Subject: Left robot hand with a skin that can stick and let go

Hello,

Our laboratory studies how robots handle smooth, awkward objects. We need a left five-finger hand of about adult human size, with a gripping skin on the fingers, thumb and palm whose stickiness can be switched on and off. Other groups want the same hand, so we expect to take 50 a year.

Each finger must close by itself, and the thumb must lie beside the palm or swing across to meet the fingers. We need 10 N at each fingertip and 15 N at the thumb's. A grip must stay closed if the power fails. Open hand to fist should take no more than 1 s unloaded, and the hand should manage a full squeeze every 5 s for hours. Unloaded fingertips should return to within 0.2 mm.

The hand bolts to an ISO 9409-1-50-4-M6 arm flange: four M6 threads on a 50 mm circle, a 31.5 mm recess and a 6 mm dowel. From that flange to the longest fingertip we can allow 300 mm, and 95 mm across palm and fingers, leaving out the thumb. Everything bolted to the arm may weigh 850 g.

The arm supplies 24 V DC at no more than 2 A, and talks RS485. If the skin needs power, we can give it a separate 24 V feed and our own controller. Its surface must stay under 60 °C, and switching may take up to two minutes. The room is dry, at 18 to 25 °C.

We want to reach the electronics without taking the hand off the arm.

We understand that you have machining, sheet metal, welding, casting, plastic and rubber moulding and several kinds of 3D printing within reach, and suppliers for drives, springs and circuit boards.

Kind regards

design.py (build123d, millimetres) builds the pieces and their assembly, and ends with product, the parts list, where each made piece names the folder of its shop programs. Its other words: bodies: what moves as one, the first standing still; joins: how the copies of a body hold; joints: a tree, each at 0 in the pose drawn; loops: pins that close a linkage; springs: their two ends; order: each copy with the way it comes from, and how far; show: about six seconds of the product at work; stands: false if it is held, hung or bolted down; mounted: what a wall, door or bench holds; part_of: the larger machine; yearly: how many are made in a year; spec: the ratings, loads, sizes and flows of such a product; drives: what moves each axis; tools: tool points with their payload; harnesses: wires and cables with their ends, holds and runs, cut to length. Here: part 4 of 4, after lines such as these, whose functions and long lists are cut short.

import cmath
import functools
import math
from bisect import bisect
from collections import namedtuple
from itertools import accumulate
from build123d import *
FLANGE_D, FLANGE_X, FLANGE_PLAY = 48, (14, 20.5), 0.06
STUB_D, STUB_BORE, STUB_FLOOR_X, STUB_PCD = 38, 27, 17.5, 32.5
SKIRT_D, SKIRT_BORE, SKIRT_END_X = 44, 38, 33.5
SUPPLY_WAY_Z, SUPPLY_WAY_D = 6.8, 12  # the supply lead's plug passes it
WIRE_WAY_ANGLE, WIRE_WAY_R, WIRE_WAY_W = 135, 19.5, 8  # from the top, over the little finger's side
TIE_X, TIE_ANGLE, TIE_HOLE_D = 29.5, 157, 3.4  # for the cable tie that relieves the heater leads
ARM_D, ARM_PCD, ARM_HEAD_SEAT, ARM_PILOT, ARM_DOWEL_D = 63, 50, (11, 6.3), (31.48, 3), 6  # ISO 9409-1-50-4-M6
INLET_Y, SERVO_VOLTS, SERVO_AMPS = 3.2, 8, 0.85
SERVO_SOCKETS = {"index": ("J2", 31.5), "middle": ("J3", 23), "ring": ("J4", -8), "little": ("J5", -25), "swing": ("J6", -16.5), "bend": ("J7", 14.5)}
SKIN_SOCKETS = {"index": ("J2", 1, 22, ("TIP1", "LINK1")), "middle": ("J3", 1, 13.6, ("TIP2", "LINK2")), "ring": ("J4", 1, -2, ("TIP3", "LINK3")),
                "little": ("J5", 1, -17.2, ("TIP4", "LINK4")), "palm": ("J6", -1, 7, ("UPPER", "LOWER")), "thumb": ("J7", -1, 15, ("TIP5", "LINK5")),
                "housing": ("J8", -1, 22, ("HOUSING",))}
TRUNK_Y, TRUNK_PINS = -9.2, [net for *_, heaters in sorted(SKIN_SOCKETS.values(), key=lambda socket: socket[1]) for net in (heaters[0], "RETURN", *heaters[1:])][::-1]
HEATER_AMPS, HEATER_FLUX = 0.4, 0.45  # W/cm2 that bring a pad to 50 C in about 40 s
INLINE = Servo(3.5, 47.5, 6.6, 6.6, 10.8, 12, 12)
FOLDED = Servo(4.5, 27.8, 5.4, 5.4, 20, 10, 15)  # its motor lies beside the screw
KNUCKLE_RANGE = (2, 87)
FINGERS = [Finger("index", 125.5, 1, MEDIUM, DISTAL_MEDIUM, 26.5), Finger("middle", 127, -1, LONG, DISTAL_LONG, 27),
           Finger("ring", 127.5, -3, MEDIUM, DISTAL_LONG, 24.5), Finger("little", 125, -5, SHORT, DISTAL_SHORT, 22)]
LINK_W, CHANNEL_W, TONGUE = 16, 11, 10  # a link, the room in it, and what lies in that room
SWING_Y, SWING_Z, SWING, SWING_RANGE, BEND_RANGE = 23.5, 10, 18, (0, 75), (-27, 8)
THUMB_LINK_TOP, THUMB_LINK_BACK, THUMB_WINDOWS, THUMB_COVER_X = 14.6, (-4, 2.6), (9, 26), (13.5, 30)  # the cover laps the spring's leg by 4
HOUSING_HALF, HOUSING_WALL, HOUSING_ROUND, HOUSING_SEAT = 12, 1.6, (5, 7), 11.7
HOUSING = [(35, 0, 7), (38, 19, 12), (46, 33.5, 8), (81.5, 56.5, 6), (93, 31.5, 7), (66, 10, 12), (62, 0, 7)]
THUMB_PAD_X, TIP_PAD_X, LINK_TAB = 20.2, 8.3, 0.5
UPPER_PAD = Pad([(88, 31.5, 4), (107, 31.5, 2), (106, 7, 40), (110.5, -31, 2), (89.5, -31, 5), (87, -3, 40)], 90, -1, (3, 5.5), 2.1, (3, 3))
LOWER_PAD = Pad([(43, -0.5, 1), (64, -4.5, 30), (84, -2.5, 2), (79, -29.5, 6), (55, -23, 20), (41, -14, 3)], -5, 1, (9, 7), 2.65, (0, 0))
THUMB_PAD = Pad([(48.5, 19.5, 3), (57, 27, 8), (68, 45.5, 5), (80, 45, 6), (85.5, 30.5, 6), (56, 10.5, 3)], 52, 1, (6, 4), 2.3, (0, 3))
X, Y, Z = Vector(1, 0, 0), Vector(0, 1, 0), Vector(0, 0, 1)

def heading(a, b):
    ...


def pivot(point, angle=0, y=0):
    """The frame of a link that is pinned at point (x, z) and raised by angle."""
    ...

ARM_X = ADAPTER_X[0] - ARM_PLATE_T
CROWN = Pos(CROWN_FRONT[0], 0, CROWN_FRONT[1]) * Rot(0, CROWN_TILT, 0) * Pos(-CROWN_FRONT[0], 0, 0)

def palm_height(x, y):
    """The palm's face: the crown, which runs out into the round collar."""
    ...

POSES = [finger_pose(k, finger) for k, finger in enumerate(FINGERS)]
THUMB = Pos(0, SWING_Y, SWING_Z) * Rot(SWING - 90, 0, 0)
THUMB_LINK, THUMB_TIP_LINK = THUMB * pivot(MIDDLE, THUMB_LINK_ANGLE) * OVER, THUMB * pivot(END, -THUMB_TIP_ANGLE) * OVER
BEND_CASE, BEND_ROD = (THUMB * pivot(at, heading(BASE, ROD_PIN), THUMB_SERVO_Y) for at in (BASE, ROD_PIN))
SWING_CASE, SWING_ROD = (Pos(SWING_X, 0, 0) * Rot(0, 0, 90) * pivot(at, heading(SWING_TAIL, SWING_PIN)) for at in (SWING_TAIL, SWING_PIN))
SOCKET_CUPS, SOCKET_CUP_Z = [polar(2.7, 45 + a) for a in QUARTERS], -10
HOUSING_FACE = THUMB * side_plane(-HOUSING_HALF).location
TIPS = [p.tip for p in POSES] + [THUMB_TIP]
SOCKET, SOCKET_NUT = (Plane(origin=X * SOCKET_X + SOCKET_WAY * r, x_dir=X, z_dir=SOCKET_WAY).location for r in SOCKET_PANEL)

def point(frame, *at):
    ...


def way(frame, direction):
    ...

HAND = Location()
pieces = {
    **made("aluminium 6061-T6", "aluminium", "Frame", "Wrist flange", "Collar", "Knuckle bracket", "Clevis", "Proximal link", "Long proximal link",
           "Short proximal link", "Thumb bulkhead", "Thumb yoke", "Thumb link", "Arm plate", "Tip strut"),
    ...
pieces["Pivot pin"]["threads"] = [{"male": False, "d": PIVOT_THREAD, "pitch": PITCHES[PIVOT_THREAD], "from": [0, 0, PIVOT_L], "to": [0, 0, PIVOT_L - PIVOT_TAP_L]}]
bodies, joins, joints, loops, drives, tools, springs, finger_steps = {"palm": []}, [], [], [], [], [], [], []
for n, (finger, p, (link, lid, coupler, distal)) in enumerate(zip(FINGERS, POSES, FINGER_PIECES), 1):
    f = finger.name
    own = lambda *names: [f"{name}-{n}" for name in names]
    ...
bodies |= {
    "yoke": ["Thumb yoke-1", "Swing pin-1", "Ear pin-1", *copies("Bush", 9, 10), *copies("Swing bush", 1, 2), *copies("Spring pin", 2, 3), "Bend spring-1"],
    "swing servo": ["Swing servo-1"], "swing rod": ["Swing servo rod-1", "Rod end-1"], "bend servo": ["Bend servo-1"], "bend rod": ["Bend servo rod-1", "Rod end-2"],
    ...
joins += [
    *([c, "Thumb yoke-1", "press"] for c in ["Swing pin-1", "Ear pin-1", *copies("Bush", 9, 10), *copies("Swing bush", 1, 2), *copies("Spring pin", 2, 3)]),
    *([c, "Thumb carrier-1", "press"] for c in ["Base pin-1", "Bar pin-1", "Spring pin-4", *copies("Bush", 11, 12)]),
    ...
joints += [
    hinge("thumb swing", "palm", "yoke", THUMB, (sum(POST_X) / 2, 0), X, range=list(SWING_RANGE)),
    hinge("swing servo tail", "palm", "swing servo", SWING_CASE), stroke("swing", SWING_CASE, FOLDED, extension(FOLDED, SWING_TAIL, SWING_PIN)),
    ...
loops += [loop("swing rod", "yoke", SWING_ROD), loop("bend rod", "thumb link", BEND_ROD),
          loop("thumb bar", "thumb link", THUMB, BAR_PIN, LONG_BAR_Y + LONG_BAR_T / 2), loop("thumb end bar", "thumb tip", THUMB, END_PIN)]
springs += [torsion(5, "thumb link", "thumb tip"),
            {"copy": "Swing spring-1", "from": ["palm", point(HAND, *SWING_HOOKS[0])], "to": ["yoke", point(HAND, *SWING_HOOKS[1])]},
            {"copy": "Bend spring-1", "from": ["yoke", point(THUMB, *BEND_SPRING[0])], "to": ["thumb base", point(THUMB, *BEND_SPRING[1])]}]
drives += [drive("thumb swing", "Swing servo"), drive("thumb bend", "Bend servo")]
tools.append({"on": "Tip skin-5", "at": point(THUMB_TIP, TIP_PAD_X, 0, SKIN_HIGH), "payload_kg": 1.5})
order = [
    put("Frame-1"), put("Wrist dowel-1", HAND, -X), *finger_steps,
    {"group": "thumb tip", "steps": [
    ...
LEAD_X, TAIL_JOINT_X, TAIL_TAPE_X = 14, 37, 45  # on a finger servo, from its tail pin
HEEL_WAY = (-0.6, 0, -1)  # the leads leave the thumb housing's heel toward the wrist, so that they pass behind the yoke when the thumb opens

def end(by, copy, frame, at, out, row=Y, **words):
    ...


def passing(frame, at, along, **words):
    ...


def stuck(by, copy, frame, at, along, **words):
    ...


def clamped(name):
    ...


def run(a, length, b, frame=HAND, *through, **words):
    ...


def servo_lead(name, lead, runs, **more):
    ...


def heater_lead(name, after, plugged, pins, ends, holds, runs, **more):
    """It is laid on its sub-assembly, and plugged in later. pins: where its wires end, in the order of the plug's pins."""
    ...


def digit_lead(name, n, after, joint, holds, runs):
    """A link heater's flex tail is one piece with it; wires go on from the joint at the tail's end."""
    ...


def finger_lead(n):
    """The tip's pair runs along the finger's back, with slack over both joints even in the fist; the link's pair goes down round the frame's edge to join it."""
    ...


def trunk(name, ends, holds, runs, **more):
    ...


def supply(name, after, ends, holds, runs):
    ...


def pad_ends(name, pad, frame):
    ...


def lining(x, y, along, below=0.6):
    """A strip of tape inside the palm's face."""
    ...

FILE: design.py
HOUSING_FRONT = THUMB * pivot(HOUSING[4], heading(HOUSING[4], HOUSING[5]))  # x down the housing's side that faces the fingers, z out of it
HOUSING_REAR = THUMB * pivot(HOUSING[2], heading(HOUSING[2], HOUSING[3]))  # x up the side that faces the wrist
WIRE_WAY = Rot(WIRE_WAY_ANGLE, 0, 0)
palm_ends, housing_ends = pad_ends("Upper palm", UPPER_PAD, CROWN) | pad_ends("Lower palm", LOWER_PAD, CROWN), pad_ends("Housing", THUMB_PAD, HOUSING_FACE)
RETURN_AMPS = round(HEATER_AMPS * (len(TRUNK_PINS) / len(SKIN_SOCKETS) - 1), 2)
TRUNK_END = (-20, -31, -20)
TRUNK_PLUG = {"by": "DF11 2x10", "at": point(HAND, *TRUNK_END), "row": way(HAND, Z)}  # an in-line pair
SUPPLY_PLUG = {"by": "Micro-Fit 2x2", "at": point(HAND, -22, -9, 0), "row": way(HAND, Z)}  # an in-line pair inside the adapter
harnesses = [
    supply("Socket lead", "Wrist socket-1",  # it is soldered and sleeved on the bench, and goes into the adapter with its socket
           {"socket": end("solder", "Wrist socket-1", SOCKET, (0, 0, SOCKET_CUP_Z), -Z, pins={str(k): point(SOCKET, *at, SOCKET_CUP_Z) for k, at in enumerate(SOCKET_CUPS, 1)}),
            "plug": {**SUPPLY_PLUG, "out": way(HAND, X), "mates": "Supply.plug"}}, {}, [run("socket", 30, "plug", HAND, (-13, 2, -1), (-7, -4, 1), cover="twisted")]),
    supply("Supply", "Board screw-1",  # it is long enough to be plugged outside the adapter's mouth
           {"plug": {**SUPPLY_PLUG, "out": way(HAND, -X), "mates": "Socket lead.plug", "after": "Adapter screw-1"}, "board": {"board": "Control board-1", "ref": "J1"}},
           {"supply": clamped("supply")},
           [run("plug", 104, "supply", HAND, (-38, -4, 4), (-28, 2, 9), (-4, 1, 6.5), (STUB_FLOOR_X, 1, SUPPLY_WAY_Z), cover="twisted"),
            run("supply", 35, "board", HAND, (67, INLET_Y + 2, 7), cover="twisted")]),
    *(servo_lead(f.name, end("lead", f"Finger servo-{n}", p.case, (LEAD_X, 0, INLINE.height / 2), Z, pitch=1),
                 [run(f.name, 22, "board", HAND, (73, (p.case.position.Y + SERVO_SOCKETS[f.name][1]) / 2, 9), cover="sleeve")])
      for n, (f, p) in enumerate(zip(FINGERS, POSES), 1)),
    servo_lead("swing", end("lead", "Swing servo-1", SWING_CASE, (20, -INLINE.height / 2, 1), -Y, X, pitch=1), [run("swing", 23, "board")]),
    servo_lead("bend", end("lead", "Bend servo-1", BEND_CASE, (FOLDED.tail, 0, 11), -X, pitch=1),
               [run("bend", 22, "heel", THUMB, (43.5, 0, 28.8), (39.5, 0, 26.5)), run("heel", 50, "bulkhead", THUMB, (35, 0, 9), (35.5, 2, -3)),
                run("bulkhead", 34, "board", HAND, (66, 12, 6))],
               holds={"heel": stuck("tape", "Thumb housing back-1", THUMB, (37.2, 0.5, 19.5), HEEL_WAY), "bulkhead": clamped("bend")}),
    *(finger_lead(n) for n in range(1, len(FINGERS) + 1)),
    digit_lead("thumb", 5, "Housing screw-3",
               passing(THUMB_LINK, (3.2, 0, THUMB_LINK_TOP + 0.3), -X, by="strip", body="thumb link", row=way(THUMB, Y)),  # fine wires cross the joint
               {"hub": stuck("glue", "Thumb tip link-1", THUMB_TIP_LINK, (3.7, -2.8, -3.6), (-0.1, -1, -0.6)),  # the pair turns aside before it reaches the spring
                "side": stuck("tape", "Thumb link-1", THUMB_LINK, (15, -LINK_W / 2 - 0.8, 2.8), (-1, 0, -0.1)),
                "back": stuck("tape", "Thumb housing back-1", THUMB, (72, HOUSING_HALF + 1, 38), -Z),
                "corner": stuck("tape", "Thumb housing back-1", HOUSING_FRONT, (11, 1, 1.2), X), "front": stuck("tape", "Thumb housing back-1", HOUSING_FRONT, (26, 1, 1.2), X),
                "bulkhead": clamped("thumb")},
               [run("tip", 4.6, "hub"), run("hub", 31, "side", THUMB_TIP_LINK, (2.5, -8.5, -6.5), (-5, -11, -3.5)), run("side", 46, "back", THUMB, (89, 11, 51), (77, 13, 47), cover="twisted"),
                run("link", 4.6, "joint"), run("joint", 32, "side", THUMB_LINK, (1.5, -3, 15), (5, -6.5, 14.8), (7, -9, 10), (9, -9, 5)),
                run("back", 35, "corner", THUMB, (76, 13.2, 31), (85, 12.5, 29), (89, 6, 26)), run("corner", 15.2, "front"),
                run("front", 50, "bulkhead", THUMB, (68, 2, 6), (67, 3.5, -5)), run("bulkhead", 41, "plug", HAND, (36, 14.5, 0), (37, 15, -12))]),
    heater_lead("palm", "Upper palm skin-1", "@palm shell", [f"{name}.1" for name in palm_ends], palm_ends,
                {"near": lining(103, -25, -X), "far": lining(100, 28, -X), "far edge": stuck("tape", "Palm shell-1", HAND, (87, 43.9, 3), -Z), "rim": lining(84, 20, -Y, 0.9),
                 "front": lining(74, -14, -X, 1.1), "rear": lining(50, -10, -X, 1.1), "wrist": lining(38, 4, Y, 1.1),
                 "tab": stuck("glue", "Palm shell-1", HAND, (82, 11, palm_height(82, 11) + 0.6), (0.12, 1, -0.05)),  # under the closed middle fingertip
                 "face": stuck("glue", "Palm shell-1", HAND, (85, 32, palm_height(85, 32) + 0.6), (0.15, 1, -0.2))},  # under the closed index fingertip
                [run("Upper palm A", 19, "near", HAND, (113.4, -28.2, 15.7), (114.7, -27, 14), (113.4, -25.5, 12.8), dressed=True), run("near", 33, "front"),
                 run("Upper palm B", 22, "far", HAND, (112.6, 28.7, 16.3), (114.1, 29, 14.6), (112.6, 29, 12.9), dressed=True), run("far", 21, "rim"),
                 run("Lower palm B", 10, "tab"), run("tab", 22, "face", HAND, (83, 20, palm_height(83, 20) + 0.6), dressed=True),
                 run("face", 22, "far edge", HAND, (85.8, 37.5, 16.6), (86.5, 41.6, 12), dressed=True),
                 run("far edge", 44, "rim", HAND, (84, 44.2, -1), (80, 44.1, 0), (78.6, 42.3, 1.5), (80, 40.6, 3), (83, 39.8, 7), (83.5, 35, 13.5), dressed=True),
                 run("rim", 43, "front", HAND, (84, -5, 17)), run("front", 25, "rear"), run("rear", 23, "wrist", HAND, (40, -6, 20.5)),
                 run("Lower palm A", 35, "rear", HAND, (47, 9.6, 23.7), (47.3, 11.2, 22), (47.6, 9.6, 20.3), (55, -5, 19.5), dressed=True),
                 run("wrist", 55, "plug", HAND, (35, 11, 12), (35, 10.5, -12))]),
    heater_lead("housing", "Housing skin-1", "@housing front", [f"{name}.1" for name in housing_ends], housing_ends,
                {"edge": stuck("tape", "Thumb housing-1", HOUSING_REAR, (16, -4, 0.6), -X), "heel": stuck("tape", "Thumb housing-1", THUMB, (37.4, -4.6, 18.5), HEEL_WAY),
                 "skirt": stuck("tape", "Wrist flange-1", HAND, (SKIRT_END_X + 0.9, 18.3, -9.5), -Z, after="@housing front")},
                [run("Housing A", 22, "heel", THUMB, (41.5, -8.5, 25.5)), run("Housing B", 17, "edge", THUMB, (66, -9, 49)), run("edge", 34, "heel", THUMB, (45.5, -4.5, 33.5)),
                 run("heel", 47, "skirt", THUMB, (35, -5, 2), (38, 7, -7)), run("skirt", 16.5, "plug")]),
    trunk("Heater trunk", {"board": {"board": "Skin board-1", "ref": "J1"}, "plug": {**TRUNK_PLUG, "out": way(HAND, X), "mates": "Arm heater cable.plug"}},
          {"relief": passing(WIRE_WAY, (TIE_X, -1.2, WIRE_WAY_R), -X, tie="Wrist flange-1"),
           "exit": stuck("glue", "Wrist flange-1", WIRE_WAY, (FLANGE_X[0] + 2, 0, WIRE_WAY_R - 0.5), -X)},
          [run("board", 17, "relief"), run("relief", 14, "exit", cover="sleeve"), run("exit", 42, "plug", WIRE_WAY, (8, 0, 22), (2, 0, 28))], after="Skin board screw-1"),
    trunk("Arm heater cable", {"plug": {**TRUNK_PLUG, "out": way(HAND, -X), "mates": "Heater trunk.plug"},
                               "arm": {"by": "open", "at": point(HAND, ARM_X, *TRUNK_END[1:]), "out": way(HAND, X)}}, {}, [run("plug", 23, "arm")]),
]


def grip(bend):
    """All four fingers at that angle to the palm."""
    return {f"{finger.name} knuckle": bend - finger.bend for finger in FINGERS}


product = {
    "name": "Five-finger linkage hand with switchable adhesive skin",
    "yearly": 50,  # a laboratory's hand, built to order
    "pieces": pieces, "bodies": bodies, "joins": joins, "joints": joints, "loops": loops, "springs": springs, "drives": drives, "tools": tools,
    "order": order, "harnesses": harnesses,
    "show": [{"move": {**grip(KNUCKLE_RANGE[0]), "thumb bend": BEND_RANGE[0]}, "seconds": 0.9},
             {"move": {"thumb swing": 70}, "seconds": 0.9},
             {"move": {**grip(42), "thumb bend": -4}, "seconds": 1},
             {"move": {**grip(15), "thumb bend": -20, "thumb swing": 10}, "seconds": 1},
             {"move": grip(KNUCKLE_RANGE[1]), "seconds": 1.1},
             {"move": {**{f"{finger.name} knuckle": 0 for finger in FINGERS}, "thumb bend": 0, "thumb swing": 0}, "seconds": 1.1}],
    "stands": False, "mounted": ["Arm plate-1"], "part_of": "robot arm",
    "spec": {"grams": 640, "volts": 24, "watts": 48,
             "mates": [["Arm plate-1", f"PCD {ARM_PCD}"]],
             "loads": [{"on": f"Tip cover-{n}", "newtons": 10 * tool["payload_kg"], "way": way(tip, -Z), "at": point(tip, TIP_PAD_X, 0, 0)}
                       for n, (tip, tool) in enumerate(zip(TIPS, tools), 1)],
             "hot": {tab["on"]: 50 for harness in harnesses for tab in harness["ends"].values() if "heater" in tab.get("on", "")}},  # where the pillars turn rubbery
}
